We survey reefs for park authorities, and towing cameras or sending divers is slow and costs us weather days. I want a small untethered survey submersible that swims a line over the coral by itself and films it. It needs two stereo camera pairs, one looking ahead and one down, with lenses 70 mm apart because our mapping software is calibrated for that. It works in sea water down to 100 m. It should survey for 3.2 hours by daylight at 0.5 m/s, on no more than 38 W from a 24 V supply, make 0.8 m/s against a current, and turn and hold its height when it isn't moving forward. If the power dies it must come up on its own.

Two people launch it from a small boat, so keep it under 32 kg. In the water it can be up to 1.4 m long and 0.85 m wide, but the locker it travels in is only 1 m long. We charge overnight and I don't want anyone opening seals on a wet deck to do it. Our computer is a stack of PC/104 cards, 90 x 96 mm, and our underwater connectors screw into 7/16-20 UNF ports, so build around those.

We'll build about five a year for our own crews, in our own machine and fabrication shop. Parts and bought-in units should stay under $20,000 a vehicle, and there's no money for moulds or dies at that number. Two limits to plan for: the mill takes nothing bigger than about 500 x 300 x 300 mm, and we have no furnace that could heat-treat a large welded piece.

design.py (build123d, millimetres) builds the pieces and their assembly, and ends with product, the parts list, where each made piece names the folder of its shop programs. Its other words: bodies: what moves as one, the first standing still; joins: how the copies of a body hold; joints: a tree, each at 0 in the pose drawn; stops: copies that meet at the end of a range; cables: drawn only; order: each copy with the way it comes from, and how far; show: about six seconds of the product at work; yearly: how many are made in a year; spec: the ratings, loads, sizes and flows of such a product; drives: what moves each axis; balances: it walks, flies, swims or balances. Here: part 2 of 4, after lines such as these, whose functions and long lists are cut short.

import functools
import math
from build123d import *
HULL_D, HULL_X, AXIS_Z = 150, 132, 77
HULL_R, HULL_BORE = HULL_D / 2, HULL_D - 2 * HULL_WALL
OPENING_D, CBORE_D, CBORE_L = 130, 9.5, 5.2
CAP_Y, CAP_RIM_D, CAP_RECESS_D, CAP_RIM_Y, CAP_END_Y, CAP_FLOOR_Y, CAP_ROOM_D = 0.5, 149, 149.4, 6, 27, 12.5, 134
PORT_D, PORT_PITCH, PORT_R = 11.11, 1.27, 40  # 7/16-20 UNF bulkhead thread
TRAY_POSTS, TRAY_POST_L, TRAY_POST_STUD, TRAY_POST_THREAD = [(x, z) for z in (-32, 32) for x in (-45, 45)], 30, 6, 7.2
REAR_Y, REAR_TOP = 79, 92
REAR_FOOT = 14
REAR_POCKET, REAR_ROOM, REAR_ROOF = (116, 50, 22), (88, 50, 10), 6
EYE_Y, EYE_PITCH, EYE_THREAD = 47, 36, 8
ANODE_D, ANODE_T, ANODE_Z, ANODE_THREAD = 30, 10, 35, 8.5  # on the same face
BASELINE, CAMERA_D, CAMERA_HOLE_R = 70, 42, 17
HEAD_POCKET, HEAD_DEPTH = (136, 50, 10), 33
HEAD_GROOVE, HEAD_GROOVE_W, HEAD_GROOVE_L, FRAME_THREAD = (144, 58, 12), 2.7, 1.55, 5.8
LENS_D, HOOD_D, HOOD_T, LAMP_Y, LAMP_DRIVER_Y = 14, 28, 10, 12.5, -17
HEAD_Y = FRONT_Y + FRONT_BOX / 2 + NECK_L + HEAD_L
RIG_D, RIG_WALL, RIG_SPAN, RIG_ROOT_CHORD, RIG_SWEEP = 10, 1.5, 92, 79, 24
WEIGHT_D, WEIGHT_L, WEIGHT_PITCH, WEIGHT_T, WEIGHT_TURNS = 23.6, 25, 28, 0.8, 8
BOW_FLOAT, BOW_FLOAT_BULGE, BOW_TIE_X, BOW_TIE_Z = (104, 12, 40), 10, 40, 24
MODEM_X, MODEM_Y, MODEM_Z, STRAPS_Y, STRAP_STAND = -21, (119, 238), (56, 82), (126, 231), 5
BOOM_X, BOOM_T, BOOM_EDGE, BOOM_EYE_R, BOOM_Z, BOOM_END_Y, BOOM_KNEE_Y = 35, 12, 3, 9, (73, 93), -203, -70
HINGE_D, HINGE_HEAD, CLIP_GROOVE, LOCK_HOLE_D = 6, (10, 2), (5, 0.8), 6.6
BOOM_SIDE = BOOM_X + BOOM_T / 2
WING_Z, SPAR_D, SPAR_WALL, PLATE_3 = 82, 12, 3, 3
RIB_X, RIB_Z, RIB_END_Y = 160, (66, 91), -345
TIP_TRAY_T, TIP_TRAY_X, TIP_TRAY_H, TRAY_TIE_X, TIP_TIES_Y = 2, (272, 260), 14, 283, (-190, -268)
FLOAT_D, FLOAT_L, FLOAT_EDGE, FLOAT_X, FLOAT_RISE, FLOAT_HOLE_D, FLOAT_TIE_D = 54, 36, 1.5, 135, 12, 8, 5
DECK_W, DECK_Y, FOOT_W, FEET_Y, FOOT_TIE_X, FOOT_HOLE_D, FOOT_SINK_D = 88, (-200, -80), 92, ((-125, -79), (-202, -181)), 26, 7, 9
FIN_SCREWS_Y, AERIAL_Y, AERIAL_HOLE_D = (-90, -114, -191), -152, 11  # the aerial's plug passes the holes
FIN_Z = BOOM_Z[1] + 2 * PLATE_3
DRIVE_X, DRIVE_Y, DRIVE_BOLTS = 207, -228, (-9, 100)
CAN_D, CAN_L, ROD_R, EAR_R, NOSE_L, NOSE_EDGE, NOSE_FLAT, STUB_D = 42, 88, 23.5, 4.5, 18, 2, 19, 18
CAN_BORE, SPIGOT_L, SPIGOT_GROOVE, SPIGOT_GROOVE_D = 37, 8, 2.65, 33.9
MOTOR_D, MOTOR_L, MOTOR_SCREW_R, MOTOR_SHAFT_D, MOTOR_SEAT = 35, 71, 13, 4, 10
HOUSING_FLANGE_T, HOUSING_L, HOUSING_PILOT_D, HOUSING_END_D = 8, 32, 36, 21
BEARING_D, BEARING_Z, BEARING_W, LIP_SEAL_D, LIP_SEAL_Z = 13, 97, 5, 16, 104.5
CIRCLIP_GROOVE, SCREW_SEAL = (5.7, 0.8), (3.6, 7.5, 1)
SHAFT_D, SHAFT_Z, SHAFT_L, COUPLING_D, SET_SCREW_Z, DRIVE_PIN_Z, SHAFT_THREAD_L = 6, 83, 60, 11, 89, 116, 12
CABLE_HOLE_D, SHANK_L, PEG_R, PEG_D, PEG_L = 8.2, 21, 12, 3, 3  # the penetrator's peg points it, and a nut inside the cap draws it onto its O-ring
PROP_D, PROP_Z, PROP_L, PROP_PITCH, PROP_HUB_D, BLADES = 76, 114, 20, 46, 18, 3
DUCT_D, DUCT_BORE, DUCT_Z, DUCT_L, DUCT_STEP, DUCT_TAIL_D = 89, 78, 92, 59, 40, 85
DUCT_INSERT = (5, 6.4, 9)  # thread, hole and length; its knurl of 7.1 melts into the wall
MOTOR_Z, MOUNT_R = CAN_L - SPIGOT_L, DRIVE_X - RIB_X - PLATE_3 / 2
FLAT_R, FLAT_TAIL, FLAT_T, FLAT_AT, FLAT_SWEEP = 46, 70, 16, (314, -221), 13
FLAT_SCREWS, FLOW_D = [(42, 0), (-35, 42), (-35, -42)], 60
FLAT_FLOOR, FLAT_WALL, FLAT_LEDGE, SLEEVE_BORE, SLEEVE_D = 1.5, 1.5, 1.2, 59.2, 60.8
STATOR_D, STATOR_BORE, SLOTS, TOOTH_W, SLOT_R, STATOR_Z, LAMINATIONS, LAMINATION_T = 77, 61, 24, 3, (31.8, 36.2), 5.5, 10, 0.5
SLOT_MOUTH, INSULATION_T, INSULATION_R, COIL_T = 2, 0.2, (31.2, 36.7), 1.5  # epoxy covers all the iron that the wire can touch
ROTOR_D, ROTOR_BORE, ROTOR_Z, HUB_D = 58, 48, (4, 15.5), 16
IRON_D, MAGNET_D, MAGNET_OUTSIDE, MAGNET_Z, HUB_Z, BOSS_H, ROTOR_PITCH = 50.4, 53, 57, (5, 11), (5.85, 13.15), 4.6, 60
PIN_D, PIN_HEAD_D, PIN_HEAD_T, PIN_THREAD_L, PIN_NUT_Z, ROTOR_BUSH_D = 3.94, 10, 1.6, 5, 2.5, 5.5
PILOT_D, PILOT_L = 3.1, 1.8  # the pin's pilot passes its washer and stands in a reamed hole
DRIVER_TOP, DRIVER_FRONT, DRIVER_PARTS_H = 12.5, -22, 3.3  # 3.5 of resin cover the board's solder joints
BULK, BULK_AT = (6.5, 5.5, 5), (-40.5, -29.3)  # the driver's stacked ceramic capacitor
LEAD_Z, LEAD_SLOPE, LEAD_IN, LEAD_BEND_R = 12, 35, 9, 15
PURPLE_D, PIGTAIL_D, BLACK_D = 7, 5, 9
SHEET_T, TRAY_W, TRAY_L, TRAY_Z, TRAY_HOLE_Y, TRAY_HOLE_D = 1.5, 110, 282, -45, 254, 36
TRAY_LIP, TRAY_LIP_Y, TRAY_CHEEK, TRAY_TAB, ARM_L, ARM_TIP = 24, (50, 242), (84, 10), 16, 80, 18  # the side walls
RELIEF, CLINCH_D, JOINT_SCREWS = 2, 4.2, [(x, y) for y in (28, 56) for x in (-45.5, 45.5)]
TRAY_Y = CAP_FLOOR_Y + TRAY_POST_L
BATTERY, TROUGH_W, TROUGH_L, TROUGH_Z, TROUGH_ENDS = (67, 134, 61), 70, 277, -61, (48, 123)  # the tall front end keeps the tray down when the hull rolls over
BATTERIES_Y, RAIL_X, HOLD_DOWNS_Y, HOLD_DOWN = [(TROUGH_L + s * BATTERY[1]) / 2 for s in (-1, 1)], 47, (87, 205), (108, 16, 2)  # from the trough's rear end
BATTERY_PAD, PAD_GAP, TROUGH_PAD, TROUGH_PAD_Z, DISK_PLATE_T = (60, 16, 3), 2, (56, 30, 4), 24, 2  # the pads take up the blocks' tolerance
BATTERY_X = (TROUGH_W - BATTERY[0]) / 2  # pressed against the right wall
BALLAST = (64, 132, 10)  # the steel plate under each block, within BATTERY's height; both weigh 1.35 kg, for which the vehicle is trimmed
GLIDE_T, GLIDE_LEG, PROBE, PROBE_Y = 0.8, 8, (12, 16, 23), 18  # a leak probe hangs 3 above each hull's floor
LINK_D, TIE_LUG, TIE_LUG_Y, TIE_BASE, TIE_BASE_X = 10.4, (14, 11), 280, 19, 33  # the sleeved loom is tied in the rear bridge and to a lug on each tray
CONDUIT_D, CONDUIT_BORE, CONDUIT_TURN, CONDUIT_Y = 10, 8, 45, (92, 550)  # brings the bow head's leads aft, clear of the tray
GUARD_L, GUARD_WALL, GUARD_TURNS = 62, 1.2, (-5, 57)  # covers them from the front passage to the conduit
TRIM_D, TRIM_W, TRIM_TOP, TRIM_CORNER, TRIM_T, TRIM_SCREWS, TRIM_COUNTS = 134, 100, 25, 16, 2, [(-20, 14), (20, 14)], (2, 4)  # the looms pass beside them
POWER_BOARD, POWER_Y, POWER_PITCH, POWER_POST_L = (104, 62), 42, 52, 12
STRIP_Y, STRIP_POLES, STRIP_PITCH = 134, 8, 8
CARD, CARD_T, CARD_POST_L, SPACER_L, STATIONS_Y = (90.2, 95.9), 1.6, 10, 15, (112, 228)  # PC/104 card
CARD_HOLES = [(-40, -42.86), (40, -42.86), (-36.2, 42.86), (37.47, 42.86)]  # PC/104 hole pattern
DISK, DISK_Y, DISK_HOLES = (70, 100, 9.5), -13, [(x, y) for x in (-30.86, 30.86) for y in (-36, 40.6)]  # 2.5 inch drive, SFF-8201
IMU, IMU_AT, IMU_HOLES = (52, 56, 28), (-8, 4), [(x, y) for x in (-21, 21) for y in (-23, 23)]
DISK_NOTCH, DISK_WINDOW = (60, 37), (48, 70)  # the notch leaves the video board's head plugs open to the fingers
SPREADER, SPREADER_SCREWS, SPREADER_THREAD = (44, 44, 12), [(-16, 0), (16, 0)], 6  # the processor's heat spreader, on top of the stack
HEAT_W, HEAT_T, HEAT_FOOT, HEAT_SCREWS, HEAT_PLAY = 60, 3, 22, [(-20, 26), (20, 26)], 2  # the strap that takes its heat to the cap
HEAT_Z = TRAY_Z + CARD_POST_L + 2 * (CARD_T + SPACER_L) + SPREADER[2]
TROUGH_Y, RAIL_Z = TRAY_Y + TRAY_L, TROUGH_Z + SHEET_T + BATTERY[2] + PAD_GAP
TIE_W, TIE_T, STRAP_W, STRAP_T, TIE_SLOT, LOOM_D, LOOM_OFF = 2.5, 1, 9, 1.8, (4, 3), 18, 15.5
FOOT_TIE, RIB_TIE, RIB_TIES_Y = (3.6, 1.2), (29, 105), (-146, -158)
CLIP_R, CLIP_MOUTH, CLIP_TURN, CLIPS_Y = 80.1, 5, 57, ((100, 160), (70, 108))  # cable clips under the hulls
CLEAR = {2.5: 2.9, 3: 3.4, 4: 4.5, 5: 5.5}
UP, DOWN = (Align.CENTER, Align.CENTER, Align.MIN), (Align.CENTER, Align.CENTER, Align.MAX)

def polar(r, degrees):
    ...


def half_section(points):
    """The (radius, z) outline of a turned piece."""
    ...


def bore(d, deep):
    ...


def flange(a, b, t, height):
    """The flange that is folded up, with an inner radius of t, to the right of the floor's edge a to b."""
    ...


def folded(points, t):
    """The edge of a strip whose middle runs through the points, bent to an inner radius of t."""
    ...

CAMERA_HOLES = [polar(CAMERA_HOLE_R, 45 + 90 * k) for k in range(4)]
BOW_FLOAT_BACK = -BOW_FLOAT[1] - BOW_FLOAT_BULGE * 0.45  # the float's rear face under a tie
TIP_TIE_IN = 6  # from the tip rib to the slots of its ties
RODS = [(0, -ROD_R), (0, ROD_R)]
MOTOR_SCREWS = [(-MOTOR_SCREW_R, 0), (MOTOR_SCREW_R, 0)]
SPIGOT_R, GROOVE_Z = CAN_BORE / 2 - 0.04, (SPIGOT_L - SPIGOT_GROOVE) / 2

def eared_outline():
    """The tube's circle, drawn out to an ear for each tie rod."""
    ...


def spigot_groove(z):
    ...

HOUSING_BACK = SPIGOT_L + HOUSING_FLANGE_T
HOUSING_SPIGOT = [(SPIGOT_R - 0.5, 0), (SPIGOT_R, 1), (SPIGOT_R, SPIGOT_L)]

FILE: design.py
HOUSING_CONE = [(HOUSING_END_D / 2, HOUSING_L), (HOUSING_PILOT_D / 2, HOUSING_BACK + 8), (HOUSING_PILOT_D / 2, HOUSING_BACK)]
WEB_D, WEB_Z, SEAL_FLOOR = 11, (BEARING_Z - 2 - MOTOR_Z, BEARING_Z - MOTOR_Z), LIP_SEAL_Z - MOTOR_Z
MOTOR_PILOT = [(BEARING_D / 2 + 0.3, 0), (BEARING_D / 2, 0.3), (BEARING_D / 2, WEB_Z[0]), (WEB_D / 2, WEB_Z[0])]
SEAL_SEAT = [(LIP_SEAL_D / 2 + 0.3, HOUSING_L), (LIP_SEAL_D / 2, HOUSING_L - 0.5), (LIP_SEAL_D / 2, SEAL_FLOOR)]
BEARING_SEAT = [(BEARING_D / 2 + 0.3, SEAL_FLOOR), (BEARING_D / 2 - 0.005, SEAL_FLOOR - 0.3), (BEARING_D / 2 - 0.005, WEB_Z[1]), (WEB_D / 2, WEB_Z[1])]
MOTOR_CBORE_D, MOTOR_CBORE_Z = 8, MOTOR_SEAT - SCREW_SEAL[2]


def make_seal_housing():
    """The motor's face lies on z = 0. The web under the bearing takes the thrust, and the 28 N with which 10 bar push the shaft in."""
    with BuildPart() as housing:
        with BuildSketch(Plane.XY.offset(SPIGOT_L)):
            add(eared_outline())
            with Locations(*RODS):
                Circle(CLEAR[3] / 2, mode=Mode.SUBTRACT)
        extrude(amount=HOUSING_FLANGE_T)
        revolve(half_section([(0, 0), *HOUSING_SPIGOT, *HOUSING_CONE[::-1], (0, HOUSING_L)]), Axis.Z)
        revolve(spigot_groove(GROOVE_Z), Axis.Z, mode=Mode.SUBTRACT)
        revolve(half_section([(0, 0), *MOTOR_PILOT, *BEARING_SEAT[::-1], *SEAL_SEAT[::-1], (0, HOUSING_L)]), Axis.Z, mode=Mode.SUBTRACT)
        with Locations(*[(x, y, HOUSING_L) for x, y in MOTOR_SCREWS]):
            bore(CLEAR[3], HOUSING_L)
            bore(MOTOR_CBORE_D, HOUSING_L - MOTOR_CBORE_Z)
    return housing.part


STUB_L = MOUNT_R - NOSE_FLAT


def make_thruster_stub():
    with BuildPart() as stub:
        Cylinder(STUB_D / 2, STUB_L, align=UP)
        Hole(CLEAR[5] / 2)
    return stub.part


SHAFT_NECK, SHAFT_SOCKET_L, COUPLING_L, CIRCLIP_Z = SHAFT_L - SHAFT_THREAD_L, 10.5, 11, BEARING_Z + BEARING_W
SHAFT_OUTSIDE = [(2, SHAFT_L), (2.5, SHAFT_L - 0.5), (2.5, SHAFT_NECK), (SHAFT_D / 2, SHAFT_NECK - 1.5), (SHAFT_D / 2, BEARING_Z - SHAFT_Z), (4, BEARING_Z - SHAFT_Z), (4, COUPLING_L), (COUPLING_D / 2, COUPLING_L), (COUPLING_D / 2, 0)]
SHAFT_GROOVES = (BEARING_Z - SHAFT_Z, CIRCLIP_Z - SHAFT_Z)  # the grinding wheel's run-out, and the circlip's


def make_propeller_shaft():
    """Shoulder and circlip hold the bearing; the coupling is set by a gauge, in the middle of the motor's end play. The seal runs on 0.05 of polished hard chrome, for which its journal is ground under size."""
    with BuildPart() as shaft:
        revolve(half_section([(0, SHAFT_L), *SHAFT_OUTSIDE, (0, 0)]), Axis.Z)
        Cylinder(MOTOR_SHAFT_D / 2, SHAFT_SOCKET_L, align=UP, mode=Mode.SUBTRACT)
        with BuildSketch(*[Plane.XY.offset(z) for z in SHAFT_GROOVES]):
            Circle(SHAFT_D)
            Circle(CIRCLIP_GROOVE[0] / 2, mode=Mode.SUBTRACT)
        extrude(amount=CIRCLIP_GROOVE[1], mode=Mode.SUBTRACT)
        with Locations(Location((COUPLING_D / 2, 0, SET_SCREW_Z - SHAFT_Z), (0, 90, 0))):
            bore(3, COUPLING_D)
        with Locations((0, 0, DRIVE_PIN_Z - SHAFT_Z)):
            Cylinder(1, 2 * SHAFT_D, rotation=(0, 90, 0), mode=Mode.SUBTRACT)
    return shaft.part


def blade(stations, pitch, z):
    """A screw blade along x, through (radius, chord, thickness) sections."""
    with BuildPart() as vane:
        for r, chord, thick in stations:
            with BuildSketch(Plane.YZ.offset(r)):
                with Locations((0, z)):
                    SlotOverall(chord, thick, rotation=math.degrees(math.atan(pitch / (2 * math.pi * r))))
        loft()
    return vane.part


def propeller(hand):
    with BuildPart() as screw:
        revolve(half_section([(0, 0), (PROP_HUB_D / 2, 0), (PROP_HUB_D / 2, 0.8 * PROP_L), (6, PROP_L), (0, PROP_L)]), Axis.Z)
        with PolarLocations(0, BLADES):
            add(blade([(6, 13, 2.6), (17, 24, 2.1), (28, 28, 1.7), (PROP_D / 2, 19, 1.3)], hand * PROP_PITCH, 9))
        Cylinder(PROP_D / 2 - 0.1, PROP_L, align=UP, mode=Mode.INTERSECT)
        Hole(SHAFT_D / 2 + 0.1)
        Box(13, 2.3, DRIVE_PIN_Z - PROP_Z + 1, align=UP, mode=Mode.SUBTRACT)  # takes the drive pin
    return screw.part


def make_left_propeller():
    return propeller(-1)


def make_right_propeller():
    return propeller(1)


DUCT_HUB_Z, DUCT_HUB_T = MOTOR_Z + HOUSING_BACK - DUCT_Z, 8


def make_duct():
    outer, inner = DUCT_D / 2, DUCT_BORE / 2
    with BuildPart() as duct:
        with BuildSketch(Plane.XZ) as wall:
            Polygon((inner + 2, 0), (outer, 0), (outer, DUCT_STEP), (DUCT_TAIL_D / 2 + 0.5, DUCT_STEP), (DUCT_TAIL_D / 2, DUCT_L), (inner + 1.5, DUCT_L), (inner, DUCT_STEP), (inner, 16), align=None)
            fillet(wall.vertices().group_by(Axis.Y)[0], 1.8)
            fillet(wall.vertices().group_by(Axis.Y)[-1], 1)
        revolve(axis=Axis.Z)
        with BuildSketch(Plane.XY.offset(DUCT_HUB_Z)):  # the hub and its four arms
            add(eared_outline())
            Rectangle(4, DUCT_BORE + 6)
            Rectangle(DUCT_BORE + 6, 4)
            Circle(HOUSING_PILOT_D / 2 + 0.2, mode=Mode.SUBTRACT)
            with Locations(*RODS):
                Circle(CLEAR[3] / 2, mode=Mode.SUBTRACT)
        extrude(amount=DUCT_HUB_T)
        with Locations(Location((MOUNT_R, 0, DRIVE_BOLTS[1] - DUCT_Z), (0, 90, 0))):
            Cylinder(DUCT_INSERT[1], 14, align=DOWN)
            bore(DUCT_INSERT[1], DUCT_INSERT[2] + 2)
        with Locations((0, 0, DUCT_L)):
            with PolarLocations(inner, 1, start_angle=135):
                Box(12, 7, 8, align=DOWN, mode=Mode.SUBTRACT)
    return duct.part


# ======== Flat thrusters
def flat_outline(inset=0):
    with BuildSketch() as outline:
        Circle(FLAT_R - inset)
        Rectangle(FLAT_TAIL - inset, 2 * (FLAT_R - inset), align=(Align.MAX, Align.CENTER))
        fillet(outline.vertices().group_by(Axis.X)[0], 4 - inset)
    return outline.sketch


LEAD = Location((-FLAT_TAIL, 0, LEAD_Z), (0, LEAD_SLOPE - 90, 0))  # +z is the way that the pigtail leaves
LEAD_KNEE = (LEAD * Pos(0, 0, -LEAD_IN)).position
LEAD_END = LEAD_KNEE + LEAD_BEND_R * Vector(polar(1, LEAD_SLOPE)[1], 0, polar(1, LEAD_SLOPE)[0] - 1)  # it levels out under the board, with 16 of its jacket in the resin


def lead_way():
    with BuildPart() as way:
        with BuildLine() as middle:
            straight = Line((LEAD * Pos(0, 0, LEAD_IN)).position, LEAD_KNEE)
            TangentArc(LEAD_KNEE, LEAD_END, tangent=straight % 1)
        with BuildSketch(middle.wire() ^ 0):
            Circle(PIGTAIL_D / 2 + 0.1)
        sweep(path=middle.wire())
    return way.part


@functools.cache
def make_flat_case():
    with BuildPart() as case:
        extrude(flat_outline(), FLAT_T)
        for inset, z in ((FLAT_WALL + FLAT_LEDGE, FLAT_FLOOR), (FLAT_WALL, DRIVER_TOP - CARD_T)):
            with BuildSketch(Plane.XY.offset(z)):
                add(flat_outline(inset))
            extrude(amount=FLAT_T, mode=Mode.SUBTRACT)
        with BuildSketch():  # six pads seat the stator
            with PolarLocations(SLOT_R[1] + 0.6, 6, start_angle=30):
                Rectangle(2.5, 6, align=(Align.MIN, Align.CENTER))
        extrude(amount=STATOR_Z)
        Cylinder(SLEEVE_D / 2, FLAT_T, align=UP)
        Hole(SLEEVE_BORE / 2)
        with Locations(*FLAT_SCREWS):
            Cylinder(3.2, FLAT_T, align=UP)
            Hole(CLEAR[3] / 2)
        with BuildSketch():  # the spider
            with PolarLocations(0, 3, start_angle=50):
                Rectangle(SLEEVE_D / 2, 5, align=(Align.MIN, Align.CENTER))
        extrude(amount=3)
        Cylinder(7, BOSS_H, align=UP)
        Hole(PILOT_D / 2)
        with BuildSketch():
            RegularPolygon(2.9, 6, major_radius=False)
        extrude(amount=PIN_NUT_Z, mode=Mode.SUBTRACT)
        add(lead_way(), mode=Mode.SUBTRACT)
    return case.part


@functools.cache
def lamination_outline():
    with BuildSketch() as sheet:
        Circle(SLOT_R[0])
        Circle(STATOR_BORE / 2, mode=Mode.SUBTRACT)
        with PolarLocations(SLOT_R[0], SLOTS, start_angle=180 / SLOTS):
            Rectangle(4, SLOT_MOUTH, mode=Mode.SUBTRACT)
        with PolarLocations(sum(SLOT_R) / 2, SLOTS):
            Rectangle(SLOT_R[1] - SLOT_R[0] + 1, TOOTH_W)
        with BuildSketch():
            Circle(STATOR_D / 2)
            Circle(SLOT_R[1], mode=Mode.SUBTRACT)
    return sheet.sketch


def make_lamination():
    with BuildPart() as sheet:
        extrude(lamination_outline(), LAMINATION_T)
    return sheet.part


STACK_H = LAMINATIONS * LAMINATION_T
COATED_W, COATED_H = TOOTH_W + 2 * INSULATION_T, STACK_H + 2 * INSULATION_T  # a tooth, as the wire meets it
LINKS_Z = -COATED_H / 2 - 3


def make_slot_insulation():
    """Fused onto the deburred and bonded stack, round every tooth and slot, and flash-tested at 500 V; z = 0 is the middle of the stack."""
    with BuildPart() as coat:
        with BuildSketch():
            Circle(SLOT_R[0] + INSULATION_T)
            Circle(INSULATION_R[0], mode=Mode.SUBTRACT)
            with PolarLocations(SLOT_R[0], SLOTS, start_angle=180 / SLOTS):
                Rectangle(4, SLOT_MOUTH - 2 * INSULATION_T, mode=Mode.SUBTRACT)
            with PolarLocations(sum(SLOT_R) / 2, SLOTS):
                Rectangle(SLOT_R[1] - SLOT_R[0], COATED_W)
            with BuildSketch():
                Circle(INSULATION_R[1])
                Circle(SLOT_R[1] - INSULATION_T, mode=Mode.SUBTRACT)
        extrude(amount=COATED_H / 2, both=True)
        extrude(lamination_outline(), STACK_H / 2, both=True, mode=Mode.SUBTRACT)
    return coat.part


@functools.cache
def make_winding():
    """A coil on each tooth, and the ring of their links; z = 0 is the middle of the stack."""
    with BuildPart() as coil:
        with BuildSketch(Plane.YZ.offset(SLOT_R[0] + 0.4)):
            Rectangle(COATED_W + 2 * COIL_T, COATED_H + 5)
            Rectangle(COATED_W, COATED_H, mode=Mode.SUBTRACT)
        extrude(amount=3.6)
    with BuildPart() as winding:
        with BuildSketch(Plane.XY.offset(LINKS_Z)):
            Circle(sum(SLOT_R) / 2 + 0.6)
            Circle(sum(SLOT_R) / 2 - 0.6, mode=Mode.SUBTRACT)
        extrude(amount=1)
        with PolarLocations(0, SLOTS):
            add(coil.part)
    return winding.part


def driver_outline(inset=0):
    with BuildSketch() as outline:
        add(flat_outline(FLAT_WALL + 0.2 + inset))
        with Locations((DRIVER_FRONT - inset, 0)):
            Rectangle(2 * FLAT_R, 3 * FLAT_R, align=(Align.MIN, Align.CENTER), mode=Mode.SUBTRACT)
        Circle(STATOR_D / 2 + 1 + inset, mode=Mode.SUBTRACT)
        with Locations(*FLAT_SCREWS[1:]):
            Circle(3.5 + inset, mode=Mode.SUBTRACT)
        with Locations((-FLAT_TAIL, 0)):
            SlotOverall(2 * (LEAD_IN + 1 + inset), PIGTAIL_D + 2 + 2 * inset, mode=Mode.SUBTRACT)
    return outline.sketch


def make_flat_driver_board():
    with BuildPart() as board:
        extrude(driver_outline(), CARD_T)
    return board.part


def make_potting():
    """The resin that fills the case round stator, board and cable."""
    with BuildPart() as resin:
        with BuildSketch(Plane.XY.offset(FLAT_FLOOR)):
            add(flat_outline(FLAT_WALL))
            Circle(SLEEVE_D / 2, mode=Mode.SUBTRACT)
            with Locations(*FLAT_SCREWS):
                Circle(3, mode=Mode.SUBTRACT)
        extrude(amount=FLAT_T - FLAT_FLOOR)
        add(make_flat_case(), mode=Mode.SUBTRACT)
        with BuildSketch(Plane.XY.offset(STATOR_Z)):
            Circle(STATOR_D / 2)
        extrude(amount=STACK_H, mode=Mode.SUBTRACT)
        with BuildSketch(Plane.XY.offset(STATOR_Z - INSULATION_T)):
            Circle(INSULATION_R[1])
            Circle(INSULATION_R[0], mode=Mode.SUBTRACT)
        extrude(amount=COATED_H, mode=Mode.SUBTRACT)
        with Locations((0, 0, STATOR_Z + STACK_H / 2)):
            add(make_winding(), mode=Mode.SUBTRACT)
        for inset, deep in ((0, CARD_T), (FLAT_LEDGE + 0.2, CARD_T + DRIVER_PARTS_H)):
            with BuildSketch(Plane.XY.offset(DRIVER_TOP)):
                add(driver_outline(inset))
            extrude(amount=-deep, mode=Mode.SUBTRACT)
        with Locations((*BULK_AT, DRIVER_TOP - CARD_T)):
            Box(*[size + 0.4 for size in BULK], align=DOWN, mode=Mode.SUBTRACT)
        add(lead_way(), mode=Mode.SUBTRACT)
    return resin.part


IRON_SEAT_R = IRON_D / 2 - 0.2


def make_flat_rotor():
    rim, tip = ROTOR_BORE / 2, ROTOR_D / 2
    with BuildPart() as rotor:
        with PolarLocations(0, BLADES):
            add(blade([(6, 8, 2), (15, 11.5, 1.8), (rim + 1, 15, 1.6)], ROTOR_PITCH, 10))
        Cylinder(rim + 0.8, FLAT_T, align=UP, mode=Mode.INTERSECT)
        revolve(half_section([(rim, ROTOR_Z[0]), (IRON_SEAT_R, ROTOR_Z[0]), (IRON_SEAT_R, MAGNET_Z[1]), (tip, MAGNET_Z[1]), (tip, ROTOR_Z[1]), (rim + 1.5, ROTOR_Z[1]), (rim, ROTOR_Z[1] - 2)]), Axis.Z)
        with Locations((0, 0, ROTOR_Z[1])):
            Cylinder(HUB_D / 2, ROTOR_Z[1] - HUB_Z[0], align=DOWN)
            bore(PIN_HEAD_D + 1, ROTOR_Z[1] - HUB_Z[1])
            bore(ROTOR_BUSH_D, FLAT_T)
    return rotor.part


MAGNET_H, IRON_OUTSIDE = MAGNET_Z[1] - MAGNET_Z[0], MAGNET_D - 0.06


def make_back_iron():
    with BuildPart() as ring:
        Cylinder(IRON_OUTSIDE / 2, MAGNET_H, align=UP)
        Hole(IRON_D / 2)
    return ring.part


def make_rotor_potting():
    """Cast oversize round iron and magnet inside a wrap of tape, and turned to size on the hub's bore, so that the sea reaches neither and the rim runs true."""
    (low, high), tip = MAGNET_Z, ROTOR_D / 2
    return turned([(IRON_SEAT_R, ROTOR_Z[0]), (tip, ROTOR_Z[0]), (tip, high), (MAGNET_OUTSIDE / 2, high), (MAGNET_OUTSIDE / 2, low), (IRON_D / 2, low), (IRON_D / 2, high), (IRON_SEAT_R, high)])


PIN_Z, PILOT_R = BOSS_H + 0.5, PILOT_D / 2 - 0.015
PIN_L, PIN_SLOT, PIN_RELIEF = FLAT_T - PIN_Z, (1.5, 0.9), (2.3, 0.8)
PIN_OUTSIDE = [
    (1.1, -PIN_THREAD_L), (1.5, 0.4 - PIN_THREAD_L), (1.5, -PILOT_L - PIN_RELIEF[1]), (PILOT_R, -PILOT_L), (PILOT_R, 0),
    (PIN_D / 2, 0), (PIN_D / 2, PIN_L - PIN_HEAD_T), (PIN_HEAD_D / 2, PIN_L - PIN_HEAD_T), (PIN_HEAD_D / 2, PIN_L),
]


def make_rotor_pin():
    with BuildPart() as pin:
        revolve(half_section([(0, -PIN_THREAD_L), *PIN_OUTSIDE, (0, PIN_L)]), Axis.Z)
        with BuildSketch(Plane.XY.offset(-PILOT_L)):
            Circle(PIN_D / 2)
            Circle(PIN_RELIEF[0] / 2, mode=Mode.SUBTRACT)
        extrude(amount=-PIN_RELIEF[1], mode=Mode.SUBTRACT)
        with Locations((0, 0, PIN_L)):
            Box(2 * PIN_HEAD_D, *PIN_SLOT, align=DOWN, mode=Mode.SUBTRACT)
    return pin.part


# ======== Trays and boards (a tray's origin is under the middle of its rear end)
def tray_folds(width, length):
    """The floor's edges that carry flanges, as they run round it: right, front, left, rear."""
    x, y0, y1 = width / 2 - 2 * SHEET_T, 2 * SHEET_T, length - 2 * SHEET_T
    return [((x, y0 + RELIEF), (x, y1 - RELIEF)), ((x - RELIEF, y1), (RELIEF - x, y1)), ((-x, y1 - RELIEF), (-x, y0 + RELIEF)), ((RELIEF - x, y0), (x - RELIEF, y0))]


def tray_floor(width, length):
    with BuildSketch() as floor:
        with Locations((0, length / 2)):
            Rectangle(width - 4 * SHEET_T, length - 4 * SHEET_T - 2 * RELIEF)
            Rectangle(width - 4 * SHEET_T - 2 * RELIEF, length - 4 * SHEET_T)
    return floor.sketch


CARD_POSTS = [(x, station + y - TRAY_Y) for station in STATIONS_Y for x, y in CARD_HOLES]
FOLD_R = 2 * SHEET_T  # outside
FLOOR_X, FLOOR_Y, ARM_TOP = TRAY_W / 2 - FOLD_R, (FOLD_R + RELIEF, TRAY_L - RELIEF), RAIL_Z - SHEET_T - TRAY_Z - FOLD_R
# On the board tray's right wall, as (height, length): the folds of its tab and of its arm, and how far from the wall their holes lie
WALL_FOLDS = [((FOLD_R + RELIEF, FOLD_R), (TRAY_CHEEK[0], FOLD_R)), ((ARM_TOP, TRAY_L + FOLD_R + RELIEF), (ARM_TOP, TRAY_L + ARM_L))]
WALL_HOLES = [[(z - TRAY_Z, TRAY_W / 2 - x) for x, z in TRAY_POSTS if x > 0], [(TRAY_L + y, TRAY_W / 2 - x) for x, y in JOINT_SCREWS if x > 0]]


def board_tray_floor():
    with BuildSketch() as floor:
        with Locations((0, FLOOR_Y[0])):
            Rectangle(2 * FLOOR_X, FLOOR_Y[1] - FLOOR_Y[0], align=(Align.CENTER, Align.MIN))
        for places, d in ((CARD_POSTS, CLINCH_D), ([(0, TRAY_HOLE_Y)], TRAY_HOLE_D)):
            with Locations(*places):
                Circle(d / 2, mode=Mode.SUBTRACT)
    return floor.sketch


def board_tray_wall():
    """Tall at the cap, low beside the cards, raised to a lug for the loom's tie, and drawn out to an arm that lies under the trough's rail."""
    (tab, arm), low = WALL_FOLDS, FOLD_R + RELIEF
    with BuildSketch() as wall:
        Polygon((FOLD_R, FLOOR_Y[0]), (low, FLOOR_Y[0]), *tab, TRAY_CHEEK, *[(TRAY_LIP, y) for y in TRAY_LIP_Y], *arm, (ARM_TOP - ARM_TIP, TRAY_L + ARM_L), (low, FLOOR_Y[1]), (FOLD_R, FLOOR_Y[1]), align=None)
        with Locations((TIE_LUG[1] - TRAY_Z, TIE_LUG_Y - TRAY_Y)):
            RectangleRounded(TIE_LUG[1] - TRAY_Z - TRAY_LIP / 2, TIE_LUG[0], 4, align=(Align.MAX, Align.CENTER))
        with Locations(*[(s * (LINK_D + TIE_SLOT[1]) / 2 - TRAY_Z, TIE_LUG_Y - TRAY_Y) for s in (-1, 1)]):
            Rectangle(*TIE_SLOT, rotation=90, mode=Mode.SUBTRACT)
    return wall.sketch


def make_board_tray():
    """A channel from the cap to the trough: held by the cap alone, the loaded trays put 17 N m, or 35 MPa, into its walls."""
    with BuildPart() as side:
        extrude(board_tray_wall(), SHEET_T, dir=(0, 0, 1))
        for a, b in WALL_FOLDS:
            add(flange(a, b, SHEET_T, TRAY_TAB))
    with BuildPart() as tray:
        add(flange((FLOOR_X, FLOOR_Y[0]), (FLOOR_X, FLOOR_Y[1]), SHEET_T, FOLD_R + RELIEF))
        with Locations(Location(Plane((TRAY_W / 2, 0, 0), x_dir=(0, 0, 1), z_dir=(-1, 0, 0)))):
            add(side.part)
        mirror(about=Plane.YZ)
        extrude(board_tray_floor(), SHEET_T)
        with Locations(*[Location((x, 0, z - TRAY_Z), (90, 0, 0)) for x, z in TRAY_POSTS], *[(x, TRAY_L + y, ARM_TOP + FOLD_R) for x, y in JOINT_SCREWS]):
            bore(CLEAR[4], SHEET_T)
    return tray.part


RAIL_H = RAIL_Z - TROUGH_Z
HOLD_DOWN_SCREWS = [(x, y) for y in HOLD_DOWNS_Y for x in (-RAIL_X, RAIL_X)]
POWER_HOLES = [(x, y) for y in (-POWER_PITCH / 2, POWER_PITCH / 2) for x in (-RAIL_X, RAIL_X)]
STRIP_SCREWS = [(RAIL_X, STRIP_Y + s * (STRIP_POLES / 2 - 1) * STRIP_PITCH) for s in (-1, 1)]
RAIL_HOLES = [(HOLD_DOWN_SCREWS + [(x, POWER_Y + y) for x, y in POWER_HOLES], CLINCH_D), (STRIP_SCREWS, CLEAR[2.5]), (JOINT_SCREWS, CLEAR[4])]


def make_battery_tray():
    wall, top = (TROUGH_W + SHEET_T) / 2, RAIL_H - SHEET_T / 2
    side = [(wall, SHEET_T / 2), (wall, top), (TRAY_W / 2, top)]
    folds = tray_folds(TROUGH_W + 2 * SHEET_T, TROUGH_L)
    with BuildPart() as tray:
        with BuildSketch(Plane.XZ.offset(-TROUGH_L / 2)):
            add(folded([*[(-x, z) for x, z in side[::-1]], *side], SHEET_T))
        extrude(amount=TROUGH_L / 2 - 2 * SHEET_T - RELIEF, both=True)
        extrude(tray_floor(TROUGH_W + 2 * SHEET_T, TROUGH_L), SHEET_T)
        for (a, b), height in zip((folds[3], folds[1]), TROUGH_ENDS):
            add(flange(a, b, SHEET_T, height))
        for places, d in RAIL_HOLES:
            with Locations(*[(x, y, RAIL_H) for x, y in places]):
                bore(d, SHEET_T)
        with BuildSketch(Plane.XZ.offset(-TROUGH_L)):
            with Locations(*[(x, z - TROUGH_Z) for x, z in TRIM_SCREWS]):
                Circle(CLEAR[4] / 2)
        extrude(amount=SHEET_T, mode=Mode.SUBTRACT)
    return tray.part


def make_trim_plate():
    """About the hull's axis."""
    with BuildPart() as plate:
        with BuildSketch() as outline:
            Circle(TRIM_D / 2)
            with Locations((0, TRIM_TOP)):
                Rectangle(TRIM_W, TRIM_D, align=(Align.CENTER, Align.MAX), mode=Mode.INTERSECT)
            fillet(outline.vertices().group_by(Axis.Y)[-1], TRIM_CORNER)
            with Locations(*TRIM_SCREWS):
                Circle(CLEAR[4] / 2, mode=Mode.SUBTRACT)
        extrude(amount=TRIM_T)
    return plate.part


def drilled_plate(size, thick, holes, d=3.2, corner=2):
    with BuildPart() as plate:
        with BuildSketch():
            RectangleRounded(*size[:2], corner)
            with Locations(*holes):
                Circle(d / 2, mode=Mode.SUBTRACT)
        extrude(amount=thick)
    return plate.part


def make_battery_strap():
    return drilled_plate(HOLD_DOWN, HOLD_DOWN[2], [(-RAIL_X, 0), (RAIL_X, 0)], CLEAR[3])


def make_battery_pad():
    with BuildPart() as pad:
        Box(*BATTERY_PAD, align=UP)
    return pad.part


def make_battery_ballast():
    with BuildPart() as plate:
        Box(*BALLAST, align=UP)
    return plate.part


def make_trough_pad():
    with BuildPart() as pad:
        Box(*TROUGH_PAD, align=UP)
    return pad.part


DISK_SCREWS = [(x, DISK_Y + y) for x, y in DISK_HOLES]
IMU_SCREWS = [(IMU_AT[0] + x, IMU_AT[1] + y) for x, y in IMU_HOLES]


def make_disk_plate():
    with BuildPart() as plate:
        add(drilled_plate((CARD[0], CARD[1] + 12), DISK_PLATE_T, CARD_HOLES + DISK_SCREWS, CLEAR[3]))
        with BuildSketch():
            with Locations((0, DISK_NOTCH[1])):
                RectangleRounded(DISK_NOTCH[0], CARD[1], 3, align=(Align.CENTER, Align.MIN))
            with Locations((0, DISK_Y)):
                RectangleRounded(*DISK_WINDOW, 6)
        extrude(amount=DISK_PLATE_T, mode=Mode.SUBTRACT)
    return plate.part


HEAT_CHIP_Y = STATIONS_Y[0] - CAP_FLOOR_Y
HEAT_FOLD = ((-HEAT_W / 2, 2 * HEAT_T), (HEAT_W / 2, 2 * HEAT_T))

def heat_strap_plan():
    with BuildSketch() as plan:
        with Locations((0, 2 * HEAT_T)):
            Rectangle(HEAT_W, HEAT_CHIP_Y + SPREADER[1] / 2 - 2 * HEAT_T, align=(Align.CENTER, Align.MIN))
        fillet(plan.vertices().group_by(Axis.Y)[-1], 8)
        with Locations(*[(x, HEAT_CHIP_Y + y) for x, y in SPREADER_SCREWS]):
            SlotCenterToCenter(HEAT_PLAY, CLEAR[3], rotation=90, mode=Mode.SUBTRACT)
    return plan.sketch


def heat_strap_slots():
    """In its foot; y is the height over the strap's underside."""
    with BuildSketch() as slots:
        with Locations(*[(x, z - HEAT_Z) for x, z in HEAT_SCREWS]):
            SlotCenterToCenter(HEAT_PLAY, CLEAR[4], rotation=90)
    return slots.sketch


def make_heat_strap():
    """Screwed with heat paste onto the processor and the cap, which stands in the sea: 3 K/W in all, so 10 W leave the spreader at 58 C in water of 28."""
    with BuildPart() as strap:
        extrude(heat_strap_plan(), HEAT_T)
        add(flange(*HEAT_FOLD, HEAT_T, HEAT_FOOT))
        extrude(Plane.XZ * heat_strap_slots(), -HEAT_T, mode=Mode.SUBTRACT)
    return strap.part


CONDUIT_R = (HULL_BORE - CONDUIT_D) / 2 - 0.5


def guard_section(inset):
    """Both ends are ramps, so that nothing on the tray can catch."""
    wall, roof, slant = HULL_BORE / 2, CONDUIT_R - CONDUIT_D / 2, inset * math.sqrt(2)
    ramp = wall - roof - inset
    return half_section([(wall, slant), (wall, GUARD_L - slant), (wall - ramp, GUARD_L - slant - ramp), (wall - ramp, slant + ramp)])


def make_lead_guard():
    """About its hull's axis, from the conduit's end; it is open toward the hull, and is stuck over the leads."""
    with BuildPart() as guard:
        for inset, mode in ((0, Mode.ADD), (GUARD_WALL, Mode.SUBTRACT)):
            turn = math.degrees(inset / CONDUIT_R)
            revolve(guard_section(inset).rotate(Axis.Z, GUARD_TURNS[0] + turn), Axis.Z, GUARD_TURNS[1] - GUARD_TURNS[0] - 2 * turn, mode=mode)
        with BuildSketch():
            with Locations((CONDUIT_R + CONDUIT_D / 2, 0)):
                SlotCenterToCenter(CONDUIT_D, CONDUIT_BORE - 1)
        extrude(amount=GUARD_L / 2, mode=Mode.SUBTRACT)
    return guard.part


def make_video_board():
    return drilled_plate(CARD, CARD_T, CARD_HOLES)


def make_sensor_board():
    return drilled_plate(CARD, CARD_T, CARD_HOLES + IMU_SCREWS)


def make_drive_board():
    return drilled_plate(CARD, CARD_T, CARD_HOLES)


def make_power_board():
    return drilled_plate(POWER_BOARD, CARD_T, POWER_HOLES)


# ======== Standard parts
HEADS = {3: (5.5, 2.5), 4: (7, 3), 5: (8.5, 4), 6: (10, 5)}  # ISO 4762: head diameter and key
BUTTONS = {2.5: (4.7, 1.4, 1.5), 3: (5.7, 1.65, 2), 4: (7.6, 2.2, 2.5)}  # head diameter, height and key
NUTS = {2.5: (5, 2), 3: (5.5, 2.4), 4: (7, 3.2), 5: (8, 4.7), 8: (13, 4)}  # across flats and height
WASHERS = {3: (3.2, 7, 0.5), 5: (5.3, 10, 1)}


def hex_prism(across, z0, z1):
    with BuildPart() as prism:
        with BuildSketch(Plane.XY.offset(z0)):
            RegularPolygon(across / 2, 6, major_radius=False)
        extrude(amount=z1 - z0)
    return prism.part


def turned(points):
    with BuildPart() as piece:
        revolve(half_section(points), Axis.Z)
    return piece.part


def make_ring(inside, outside, length):
    return turned([(inside / 2, 0), (outside / 2, 0), (outside / 2, length), (inside / 2, length)])


def screw_with(head, d, length, key):
    top = head[-1][1]
    with BuildPart() as screw:
        revolve(half_section([(0, -length), (0.39 * d, -length), (d / 2, 0.11 * d - length), *head, (0, top)]), Axis.Z)
        add(hex_prism(key, top - 0.5 * key, top), mode=Mode.SUBTRACT)
    return screw.part


def make_cap_screw(d, length):
    r = HEADS[d][0] / 2
    return screw_with([(d / 2, 0), (r, 0), (r, 0.9 * d), (r - 0.1 * d, d)], d, length, HEADS[d][1])


def make_button_screw(d, length):
    head, high, key = BUTTONS[d]
    return screw_with([(d / 2, 0), (head / 2, 0), (head / 2, 0.2 * high), (0.4 * head, 0.7 * high), (0.25 * head, high)], d, length, key)


def make_countersunk_screw(d, length):
    return screw_with([(d / 2, -0.62 * d), (1.12 * d, 0)], d, length, BUTTONS[d][2])


def make_set_screw():
    return screw_with([(1.5, 0)], 3, 4, 1.5)


def make_e_clip():
    """DIN 6799, 5; it opens toward +x."""
    with BuildPart() as clip:
        with BuildSketch():
            Circle(11 / 2)
            Circle(CLIP_GROOVE[0] / 2, mode=Mode.SUBTRACT)
            Rectangle(11, 4.1, align=(Align.MIN, Align.CENTER), mode=Mode.SUBTRACT)
        extrude(amount=0.7)
    return clip.part


def make_circlip():
    """DIN 471, 6 x 0.7."""
    r = CIRCLIP_GROOVE[0] / 2
    with BuildPart() as clip:
        with BuildSketch():
            with Locations((0, 0.26)):
                Circle(r + 1.04)
            with Locations((0, -0.6 * r)):
                Rectangle(6.3, r + 2.7, align=(Align.CENTER, Align.MAX))
            Circle(r + 2.7, mode=Mode.INTERSECT)
            Circle(r, mode=Mode.SUBTRACT)
            Rectangle(1.5, 3 * r, align=(Align.CENTER, Align.MAX), mode=Mode.SUBTRACT)
            with Locations((-1.95, -3.9), (1.95, -3.9)):
                Circle(0.6, mode=Mode.SUBTRACT)
        extrude(amount=0.7)
    return clip.part


def make_nut(d, collar=0):
    across, high = NUTS[d]
    with BuildPart() as nut:
        add(hex_prism(across, 0, high))
        Cylinder(0.47 * across, high + collar, align=UP)
        Hole(d / 2)
    return nut.part


def make_washer(d):
    return make_ring(*WASHERS[d])


def make_pin(d, length):
    with BuildPart() as pin:
        Cylinder(d / 2, length, align=UP)
        chamfer(pin.edges().filter_by(GeomType.CIRCLE), 0.1 * d)
    return pin.part


ROD_L = 120


def make_tie_rod():
    return turned([(0, 0), (1.5, 0), (1.5, 0.36 - ROD_L), (1.15, -ROD_L), (0, -ROD_L)])


def make_insert(d, outside, length):
    return turned([(d / 2, 0), (outside / 2, 0), (outside / 2, -length), (d / 2, -length)])


def make_clinch_nut():
    return turned([(1.5, -0.9), (2.1, -0.9), (2.1, 0), (3.15, 0), (3.15, 1.5), (1.5, 1.5)])


def make_spacer(d, length, stud):
    with BuildPart() as spacer:
        add(hex_prism(NUTS[d][0], 0, length))
        Cylinder(d / 2, stud, align=DOWN)
        with Locations((0, 0, length)):
            bore(d, stud + 1)
    return spacer.part


def make_flanged_bush(d, outside, length, collar, thick):
    return turned([(d / 2, thick), (collar / 2, thick), (collar / 2, 0), (outside / 2, 0), (outside / 2, thick - length + 0.5), (outside / 2 - 0.3, thick - length), (d / 2, thick - length)])


def make_o_ring(inside, cord):
    with BuildPart() as ring:
        Torus((inside + cord) / 2, cord / 2)
    return ring.part


def make_window_seal():
    with BuildSketch() as way:
        RectangleRounded(*HEAD_GROOVE)
    with BuildPart() as ring:
        with BuildSketch(Plane.XZ):
            with Locations((HEAD_GROOVE[0] / 2, 0)):
                Circle(1)
        sweep(path=way.wire())
    return ring.part


def make_grommet():
    r, lip = AERIAL_HOLE_D / 2, 1.5
    return turned([(r - 1, -lip), (r + lip, -lip), (r + lip, 0), (r, 0), (r, PLATE_3), (r + lip, PLATE_3), (r + lip, PLATE_3 + lip), (r - 1, PLATE_3 + lip)])


def make_lip_seal():
    """Both lips face the sea, with grease between them."""
    r, outer = SHAFT_D / 2, LIP_SEAL_D / 2
    lips = [(r + 2.3, 6.8), (r + 1.2, 6.8), (r, 5.8), (r + 1.5, 3.6), (r + 1.2, 3), (r, 2.2)]
    return turned([(r + 1.5, 0), (outer - 0.3, 0), (outer, 0.7), (outer, 7), (outer - 1.3, 7), (outer - 1.3, 4.2), (r + 2, 4.2), *lips])


def make_anode():
    seat = ANODE_T - CBORE_L
    return turned([(CLEAR[5] / 2, 0), (ANODE_D / 2, 0), (ANODE_D / 2, ANODE_T - 3), (ANODE_D / 2 - 3, ANODE_T), (CBORE_D / 2, ANODE_T), (CBORE_D / 2, seat), (CLEAR[5] / 2, seat)])


def make_glide_strip():
    """Round a tray's lower right corner; z = 0 is the middle of its length."""
    with BuildPart() as tape:
        with BuildSketch():
            add(loop([(-GLIDE_LEG, -GLIDE_T, 0), (GLIDE_T, -GLIDE_T, FOLD_R + GLIDE_T), (GLIDE_T, GLIDE_LEG, 0), (0, GLIDE_LEG, 0), (0, 0, FOLD_R), (-GLIDE_LEG, 0, 0)]))
        extrude(amount=TROUGH_L / 2 - FOLD_R - RELIEF, both=True)
    return tape.part


def make_conduit():
    """About its hull's axis."""
    with BuildPart() as conduit:
        with BuildSketch():
            with Locations((CONDUIT_R, 0)):
                Circle(CONDUIT_D / 2)
                Rectangle(CONDUIT_D, CONDUIT_D, align=(Align.MIN, Align.CENTER))
                Circle(CONDUIT_BORE / 2, mode=Mode.SUBTRACT)
            Circle(HULL_BORE / 2, mode=Mode.INTERSECT)
        extrude(amount=CONDUIT_Y[1] - CONDUIT_Y[0])
    return conduit.part


# ======== Bought units
def make_drive_motor():
    with BuildPart() as motor:
        Cylinder(MOTOR_D / 2, MOTOR_L, align=DOWN)
        chamfer(motor.edges().filter_by(GeomType.CIRCLE), 1)
        Cylinder(BEARING_D / 2 - 0.02, 2, align=UP)
        with Locations((0, 0, 2)):
            bore(MOTOR_SHAFT_D + 0.06, 22)
        with Locations(*MOTOR_SCREWS):
            bore(3, 6)
        with Locations((-8, 0, -MOTOR_L), (8, 0, -MOTOR_L)):
            Box(0.6, 3, 4, align=DOWN)
    return motor.part


def make_motor_shaft():
    with BuildPart() as shaft:
        with Locations((0, 0, -20)):
            Cylinder(MOTOR_SHAFT_D / 2 - 0.005, 33, align=UP)
        with Locations((MOTOR_SHAFT_D / 2 - 0.5, 0, 4)):
            Box(2, 4, 10, align=(Align.MIN, Align.CENTER, Align.MIN), mode=Mode.SUBTRACT)
    return shaft.part


BOOT_L, BOOT_Z, BOOT_TURN = 22, 4.5, -50


def make_penetrator():
    with BuildPart() as body:
        Cylinder(8, 2 * BOOT_Z, align=UP)
        add(make_ring(9, 13, PORT_GROOVE_L), mode=Mode.SUBTRACT)
        Cylinder(4, SHANK_L, align=DOWN)
        with Locations(Location((7, 0, BOOT_Z), (0, 90, 0))):
            Cylinder(BOOT_Z - 0.2, BOOT_L - 7, align=UP)
        with Locations((PEG_R, 0, -PEG_L)):
            Cylinder(PEG_D / 2, PEG_L + BOOT_Z, align=UP)
    return body.part


BULKHEAD_D, BULKHEAD_L, BULKHEAD_HEX, BULKHEAD_THREAD, PORT_GROOVE_L = 15.5, 24, 6, 12.7, 1.15


def port_hexagon():
    """With the groove of its face seal."""
    with BuildPart() as nut:
        add(hex_prism(19, 0, BULKHEAD_HEX))
        add(make_ring(13, 17, PORT_GROOVE_L), mode=Mode.SUBTRACT)
    return nut.part


def port_body(length):
    with BuildPart() as socket:
        add(port_hexagon())
        with Locations((0, 0, BULKHEAD_HEX)):
            Cylinder(BULKHEAD_D / 2, length - BULKHEAD_HEX, align=UP)
        Cylinder(PORT_D / 2, BULKHEAD_THREAD, align=DOWN)
    return socket.part


def make_bulkhead_connector():
    return port_body(BULKHEAD_L)


def make_key_switch():
    """Its nose is blind: the reed contact lies dry inside, and only the key's magnet closes it."""
    return port_body(KEY_NOSE)


def plug_body(outline, socket=BULKHEAD_L):
    return turned([(0, socket), (BULKHEAD_D / 2, socket), (BULKHEAD_D / 2, BULKHEAD_HEX + 1), *outline, (0, outline[-1][1])])


PLUG_L, KEY_L, BLANK_L = 44, 68, 42
WHIP, MARKER_L = ((17, 22), (12, 36)), 6  # behind a plug its lead is spliced on in a soft boot: each step's diameter, and where it ends
KEY_NOSE = 16  # the key is free after 9 of the 21 that the front spar leaves it


def make_cable_plug():
    """It is free after 17, and then still stands 44 short of the front spar, over which its lead bends at a radius of 75."""
    return plug_body([(10, 7), (11, 8), (11, 34), (8, 37), (7.5, PLUG_L)])


def make_key_plug():
    return plug_body([(10, 7), (11, 8), (11, 34), (9, 37), (9, 50), (11, 53), (11, KEY_L - 4), (8, KEY_L)], KEY_NOSE)


def make_short_plug():
    return plug_body([(8.5, 7), (9.5, 8), (9.5, 28), (7.5, 31), (7.5, BLANK_L - 3), (5, BLANK_L)])


SPLICE, SPLICE_Y, SPLICE_Z, SPLICE_PLUG, SPLICE_NOSE = (24, 44, 33), -118, 6, (10, 24), (6, 9)  # under the deck
SPLICE_SOCKETS = [  # left, right and bow thruster, and aerial; +z is the way that a plug comes out
    Pos(x, y, SPLICE_Z) * Rot(0, 0, turn) * Rot(0, 90, 0) for x, y, turn in ((-SPLICE[0] / 2, 8, 180), (SPLICE[0] / 2, -10, 0), (-6, SPLICE[1] / 2, 90), (0, -SPLICE[1] / 2, 270))
]


def make_cable_splice():
    with BuildPart() as splice:
        add(make_block(SPLICE, 1))
        with Locations(*SPLICE_SOCKETS):
            bore(*SPLICE_NOSE)
    return splice.part


def make_splice_plug():
    (d, length), (nose, deep) = SPLICE_PLUG, SPLICE_NOSE
    return turned([(0, -deep), (nose / 2 - 0.5, -deep), (nose / 2, 1 - deep), (nose / 2, 0), (d / 2, 0), (d / 2, 0.7 * length), (PURPLE_D / 2 + 0.3, length), (0, length)])


def make_pressure_sensor():
    with BuildPart() as sensor:
        add(port_hexagon())
        Cylinder(5, 9, align=UP)
        Cylinder(PORT_D / 2, BULKHEAD_THREAD, align=DOWN)
        Cylinder(4.5, 30, align=DOWN)
        with Locations((0, 0, 9)):
            bore(2.5, 5)
    return sensor.part


def make_vent_valve():
    with BuildPart() as valve:
        add(port_hexagon())
        with Locations((0, 0, BULKHEAD_HEX)):
            Cylinder(8, 10, align=UP)
        Cylinder(PORT_D / 2, BULKHEAD_THREAD, align=DOWN)
    return valve.part


def make_cable_clip():
    """About its hull's axis, to which its soft foot is bent; the cable snaps in and out."""
    with BuildPart() as clip:
        with BuildSketch():
            Circle(HULL_R + 1.5)
            Rectangle(2 * HULL_R, 14, align=(Align.MIN, Align.CENTER), mode=Mode.INTERSECT)
            with Locations((CLIP_R, 0)):
                Circle(PURPLE_D / 2 + 1.2)
                Circle(PURPLE_D / 2, mode=Mode.SUBTRACT)
                Rectangle(PURPLE_D, CLIP_MOUTH, align=(Align.MIN, Align.CENTER), mode=Mode.SUBTRACT)
            Circle(HULL_R, mode=Mode.SUBTRACT)
        extrude(amount=7, both=True)
    return clip.part


def make_key_float():
    with BuildPart() as bob:
        Sphere(9)
        with Locations((0, 0, 4)):
            Cone(8, 3, 16, align=UP)
    return bob.part


def make_eye_strap():
    with BuildPart() as eye:
        with BuildLine(Plane.XZ) as bow:
            Line((-11, 1), (-11, 6))
            RadiusArc((-11, 6), (11, 6), 11)
            Line((11, 6), (11, 1))
        with BuildSketch(Plane.XY.offset(1)):
            with Locations((-11, 0)):
                Circle(2)
        sweep(path=bow.wire())
        with BuildSketch():
            with Locations((1 - EYE_PITCH / 2, 0), (EYE_PITCH / 2 - 1, 0)):
                SlotOverall(17, 10)
            with Locations((-EYE_PITCH / 2, 0), (EYE_PITCH / 2, 0)):
                Circle(CLEAR[4] / 2, mode=Mode.SUBTRACT)
        extrude(amount=2)
    return eye.part


def make_trim_weight():
    """Lead tape, wound on its tube; each turn steps up over the start of the one before."""
    inner, rise, lap = RIG_D / 2 + 0.03, (WEIGHT_D - RIG_D) / 2 / WEIGHT_TURNS, 340
    with BuildPart() as lead:
        with BuildSketch():
            with BuildLine():
                for r in (inner, inner + WEIGHT_T):
                    for k in range(WEIGHT_TURNS):
                        CenterArc((0, 0), r + k * rise, 0, lap)
                    for k in range(1, WEIGHT_TURNS):
                        Line(polar(r + (k - 1) * rise, lap), (r + k * rise, 0))
                for r, turn in ((inner, 0), (inner + (WEIGHT_TURNS - 1) * rise, lap)):
                    Line(polar(r, turn), polar(r + WEIGHT_T, turn))
            make_face()
        extrude(amount=WEIGHT_L / 2, both=True)
    return lead.part


STRAP_X = HULL_R + STRAP_STAND


def make_modem():
    """About the left hull's axis, from its own rear face; the straps pass through two slots behind its saddle."""
    with BuildPart() as modem:
        with Locations((HULL_R - 5, 0, MODEM_Z[0] - AXIS_Z)):
            Box(MODEM_X + HULL_X - HULL_R + 5, MODEM_Y[1] - MODEM_Y[0], MODEM_Z[1] - MODEM_Z[0], align=Align.MIN)
        fillet(modem.edges().filter_by(Axis.Z).group_by(Axis.X)[-1], 1.5)
        Cylinder(HULL_R, 4 * HULL_D, rotation=(90, 0, 0), mode=Mode.SUBTRACT)
        with Locations(*[(STRAP_X, y - MODEM_Y[0]) for y in STRAPS_Y]):
            Box(STRAP_T + 1, STRAP_W + 1, HULL_D, align=(Align.MIN, Align.CENTER, Align.CENTER), mode=Mode.SUBTRACT)
    return modem.part


def make_board_camera():
    with BuildPart() as camera:
        add(drilled_plate((CAMERA_D, CAMERA_D), CARD_T, CAMERA_HOLES, corner=CAMERA_D / 2 - 0.01))
        Box(16, 16, 11, align=UP)
        with Locations((0, 0, 11)):
            bore(12, 8)
        Box(6, 16, 3, align=DOWN)  # the ribbon's socket
    return camera.part


def make_lens():
    return turned([(0, -6), (6, -6), (6, 0), (LENS_D / 2, 0), (LENS_D / 2, 12), (5, 12), (3.5, 10.5), (0, 11.2)])


def make_lamp():
    with BuildPart() as lamp:
        add(hex_prism(19, 0, CARD_T))
        Cylinder(4, 4, align=UP)
        with Locations((0, 0, 4)):
            Sphere(2.8)
    return lamp.part


def make_block(size, corner=1):
    with BuildPart() as block:
        Box(*size, align=UP)
        fillet(block.edges().filter_by(Axis.Z), corner)
    return block.part


def make_tapped_block(size, holes, deep):
    with BuildPart() as block:
        add(make_block(size, 2))
        with Locations(*[Location((x, y, 0), (180, 0, 0)) for x, y in holes]):
            bore(3, deep)
    return block.part


TERMINAL = (24, BATTERY[1] / 2 - 12)
STRING_PLUG, STRING_PLUG_AT = (10, 26, 6), (-20, 24, SHEET_T + BATTERY[2])  # taped onto the right trough's rear block
FUSE, FUSE_AT = (11, 20, 16), (BATTERY_X, BATTERIES_Y[1] - 55, SHEET_T + BATTERY[2])  # in each string's link, taped onto the front block


def make_battery():
    """z = 0 under its ballast plate."""
    with BuildPart() as battery:
        with Locations((0, 0, BALLAST[2])):
            Box(BATTERY[0], BATTERY[1], BATTERY[2] - BALLAST[2], align=UP)
        fillet(battery.edges(), 2)
        with Locations(*[(x, TERMINAL[1], BATTERY[2]) for x in (-TERMINAL[0], TERMINAL[0])]):
            Box(4.8, 8, 5, align=UP)  # 4.8 mm push-on tabs
    return battery.part


def make_terminal_strip():
    with BuildPart() as strip:
        Box(STRIP_POLES * STRIP_PITCH - 3, 5.1, 2.5, align=UP)
        with GridLocations(STRIP_PITCH, 1, STRIP_POLES, 1):
            Box(STRIP_PITCH - 1, 16.5, 6.4, align=UP)
            with Locations((0, -4.2), (0, 4.2)):
                Cylinder(3, 13, align=UP)
                with Locations((0, 0, 13)):
                    bore(4.4, 2)
        with GridLocations(STRIP_PITCH, 1, STRIP_POLES - 1, 1):
            Hole(1.35)
            with Locations((0, 0, 13)):
                bore(5.4, 13 - 6.4)
    return strip.part


def make_card(parts):
    """A bought PC/104 card with its bus header and its largest (x, y, width, length, height) parts."""
    with BuildPart() as card:
        add(drilled_plate(CARD, CARD_T, CARD_HOLES))
        for x, y, *size in [(0, 38, 62, 10, SPACER_L + CARD_T), *parts]:
            with Locations((x, y, 0)):
                Box(*size, align=UP)
    return card.part


def make_processor_card():
    with BuildPart() as card:
        add(make_card([(0, 0, *SPREADER), (0, -41, 56, 8, 9), (38, 4, 8, 50, 9), (-38, 4, 8, 50, 9)]))
        with Locations(*[(x, y, SPREADER[2]) for x, y in SPREADER_SCREWS]):
            bore(3, SPREADER_THREAD)
    return card.part


TIE_BASE_H = REAR_TOP - REAR_ROOF - AXIS_Z - LINK_D / 2


def make_tie_base():
    """The bundle runs along x over its saddle."""
    with BuildPart() as base:
        add(make_block((TIE_BASE, TIE_BASE, 1), 2))
        Box(10, LINK_D, TIE_BASE_H, align=UP)
        with Locations((0, 0, 1)):
            Box(TIE_SLOT[0], LINK_D, TIE_BASE_H - SHEET_T - 1, align=UP, mode=Mode.SUBTRACT)
    return base.part


# ======== Cable ties, each drawn round what it holds; +z runs along the bundle
def tie_round(bundle, head, width=TIE_W, thick=TIE_T):
    """head: a place on the bundle's outline, and the angle at which the head stands off from it."""
    with BuildPart() as tie:
        with BuildSketch():
            add(offset(bundle, thick, mode=Mode.PRIVATE))
            add(bundle, mode=Mode.SUBTRACT)
        extrude(amount=width / 2, both=True)
        with Locations(Location((*head[:2], 0), head[2]) * Pos(thick / 2, 0)):
            Box(3.4 * thick, width + 2.5 * thick, width + 2.2 * thick, align=(Align.MIN, Align.CENTER, Align.CENTER))
    return tie.part


def loop(corners):
    """A bundle's outline through (x, y, corner radius)."""
    with BuildSketch() as outline:
        Polygon(*[c[:2] for c in corners], align=None)
        for x, y, r in corners:
            if r:
                fillet(outline.vertices().sort_by_distance((x, y, 0))[0], r)
    return outline.sketch


def make_tray_tie():
    r, out = SPAR_D / 2, SPAR_D / 2 + TIP_TRAY_T
    return tie_round(loop([(-r, -out, 0), (out, -out, 2 * TIP_TRAY_T), (out, r, 0), (-r, r, r)]), (out, 3, 0))


def make_tip_tie():
    r = SPAR_D / 2
    return tie_round(loop([(-TIP_TIE_IN, -r - TIP_TRAY_T, 0), (PLATE_3, -r - TIP_TRAY_T, 0), (PLATE_3, r, 0), (-TIP_TIE_IN, r, TIP_TIE_IN)]), (PLATE_3, 0, 0))


def make_foot_tie():
    x, low = BOOM_SIDE - BOOM_T, BOOM_Z[0] - FIN_Z
    return tie_round(loop([(x, low, BOOM_EDGE), (BOOM_SIDE - 0.5, low, BOOM_EDGE), (FOOT_W / 2, -PLATE_3 - 2, 0), (FOOT_W / 2, 0, 0), (x, 0, 0)]), (FOOT_W / 2, -2.5, 0), *FOOT_TIE)


def make_float_tie():
    with BuildSketch() as half:
        Circle(FLOAT_D / 2)
        with Locations((FLOAT_TIE_D / 2 - 0.4, 0)):
            Rectangle(FLOAT_D, FLOAT_D, align=(Align.MIN, Align.CENTER), mode=Mode.INTERSECT)
    return tie_round(half.sketch, (*polar(FLOAT_D / 2, 35), 35))


def make_bow_tie():
    top = BOW_TIE_Z - FLOAT_TIE_D / 2 + 0.4
    return tie_round(loop([(BOW_FLOAT_BACK, -PLATE_3, 0), (0, -PLATE_3, 0), (0, top, 0), (BOW_FLOAT_BACK, top, 0)]), (BOW_FLOAT_BACK, top - 3, 180))


def make_loom_tie():
    turn = math.degrees(math.acos((SPAR_D - LOOM_D) / 2 / LOOM_OFF))
    (a, b), (c, d) = polar(SPAR_D / 2, turn), polar(LOOM_D / 2, turn)
    with BuildSketch() as bundle:
        Circle(SPAR_D / 2)
        with Locations((LOOM_OFF, 0)):
            Circle(LOOM_D / 2)
        Polygon((a, -b), (LOOM_OFF + c, -d), (LOOM_OFF + c, d), (a, b), align=None)
    return tie_round(bundle.sketch, (-SPAR_D / 2, 0, 180))


def make_link_tie():
    """Round the link loom, which lies on x = 0, and the lug or saddle behind it."""
    r = LINK_D / 2
    return tie_round(loop([(-SHEET_T, -r, 0), (LINK_D, -r, r - 0.1), (LINK_D, r, r - 0.1), (-SHEET_T, r, 0)]), (r - 1, r, 90))


def make_rib_tie():
    """Round a motor rib and the cables that cross it; +x is inboard."""
    side, (reach, top) = PLATE_3 / 2, RIB_TIE
    return tie_round(loop([(-side, RIB_Z[0], 0), (side, RIB_Z[0], 0), (reach, top, 5), (-side, top, 6)]), (-side, RIB_Z[1] + 3, 180))


def make_hull_strap():
    ends = [(STRAP_X, z - AXIS_Z) for z in MODEM_Z]
    touch = [polar(HULL_R, math.degrees(math.atan2(z, x) + s * math.acos(HULL_R / math.hypot(x, z)))) for s, (x, z) in zip((-1, 1), ends)]
    with BuildSketch() as bundle:
        with BuildLine():
            Polyline(touch[0], *ends, touch[1])
            ThreePointArc(touch[1], (-HULL_R, 0), touch[0])
        make_face()
    return tie_round(bundle.sketch, (*polar(HULL_R, 235), 235), STRAP_W, STRAP_T * 0.7)


# ======== Places; of each pair the left one is the first
SIDES = (-1, 1)
FORWARD, AFT, OVER = Rot(-90, 0, 0), Rot(90, 0, 0), Rot(180, 0, 0)  # turn +z forward, aft, down
SIDE_ON = Location(Plane.YZ)  # a side outline, its thickness to starboard
TRAYS = [Pos(s * HULL_X, 0, AXIS_Z) for s in SIDES]
HULLS = [t * FORWARD for t in TRAYS]
STEREO = [Pos(0, HEAD_Y, AXIS_Z) * FORWARD, Pos(0, REAR_Y, REAR_FOOT) * OVER]
CARRIERS = [h * Pos(0, 0, -HEAD_DEPTH) for h in STEREO]
FLIPS = [Rot(0, 180, 0), Rot(0, 0, 0)]
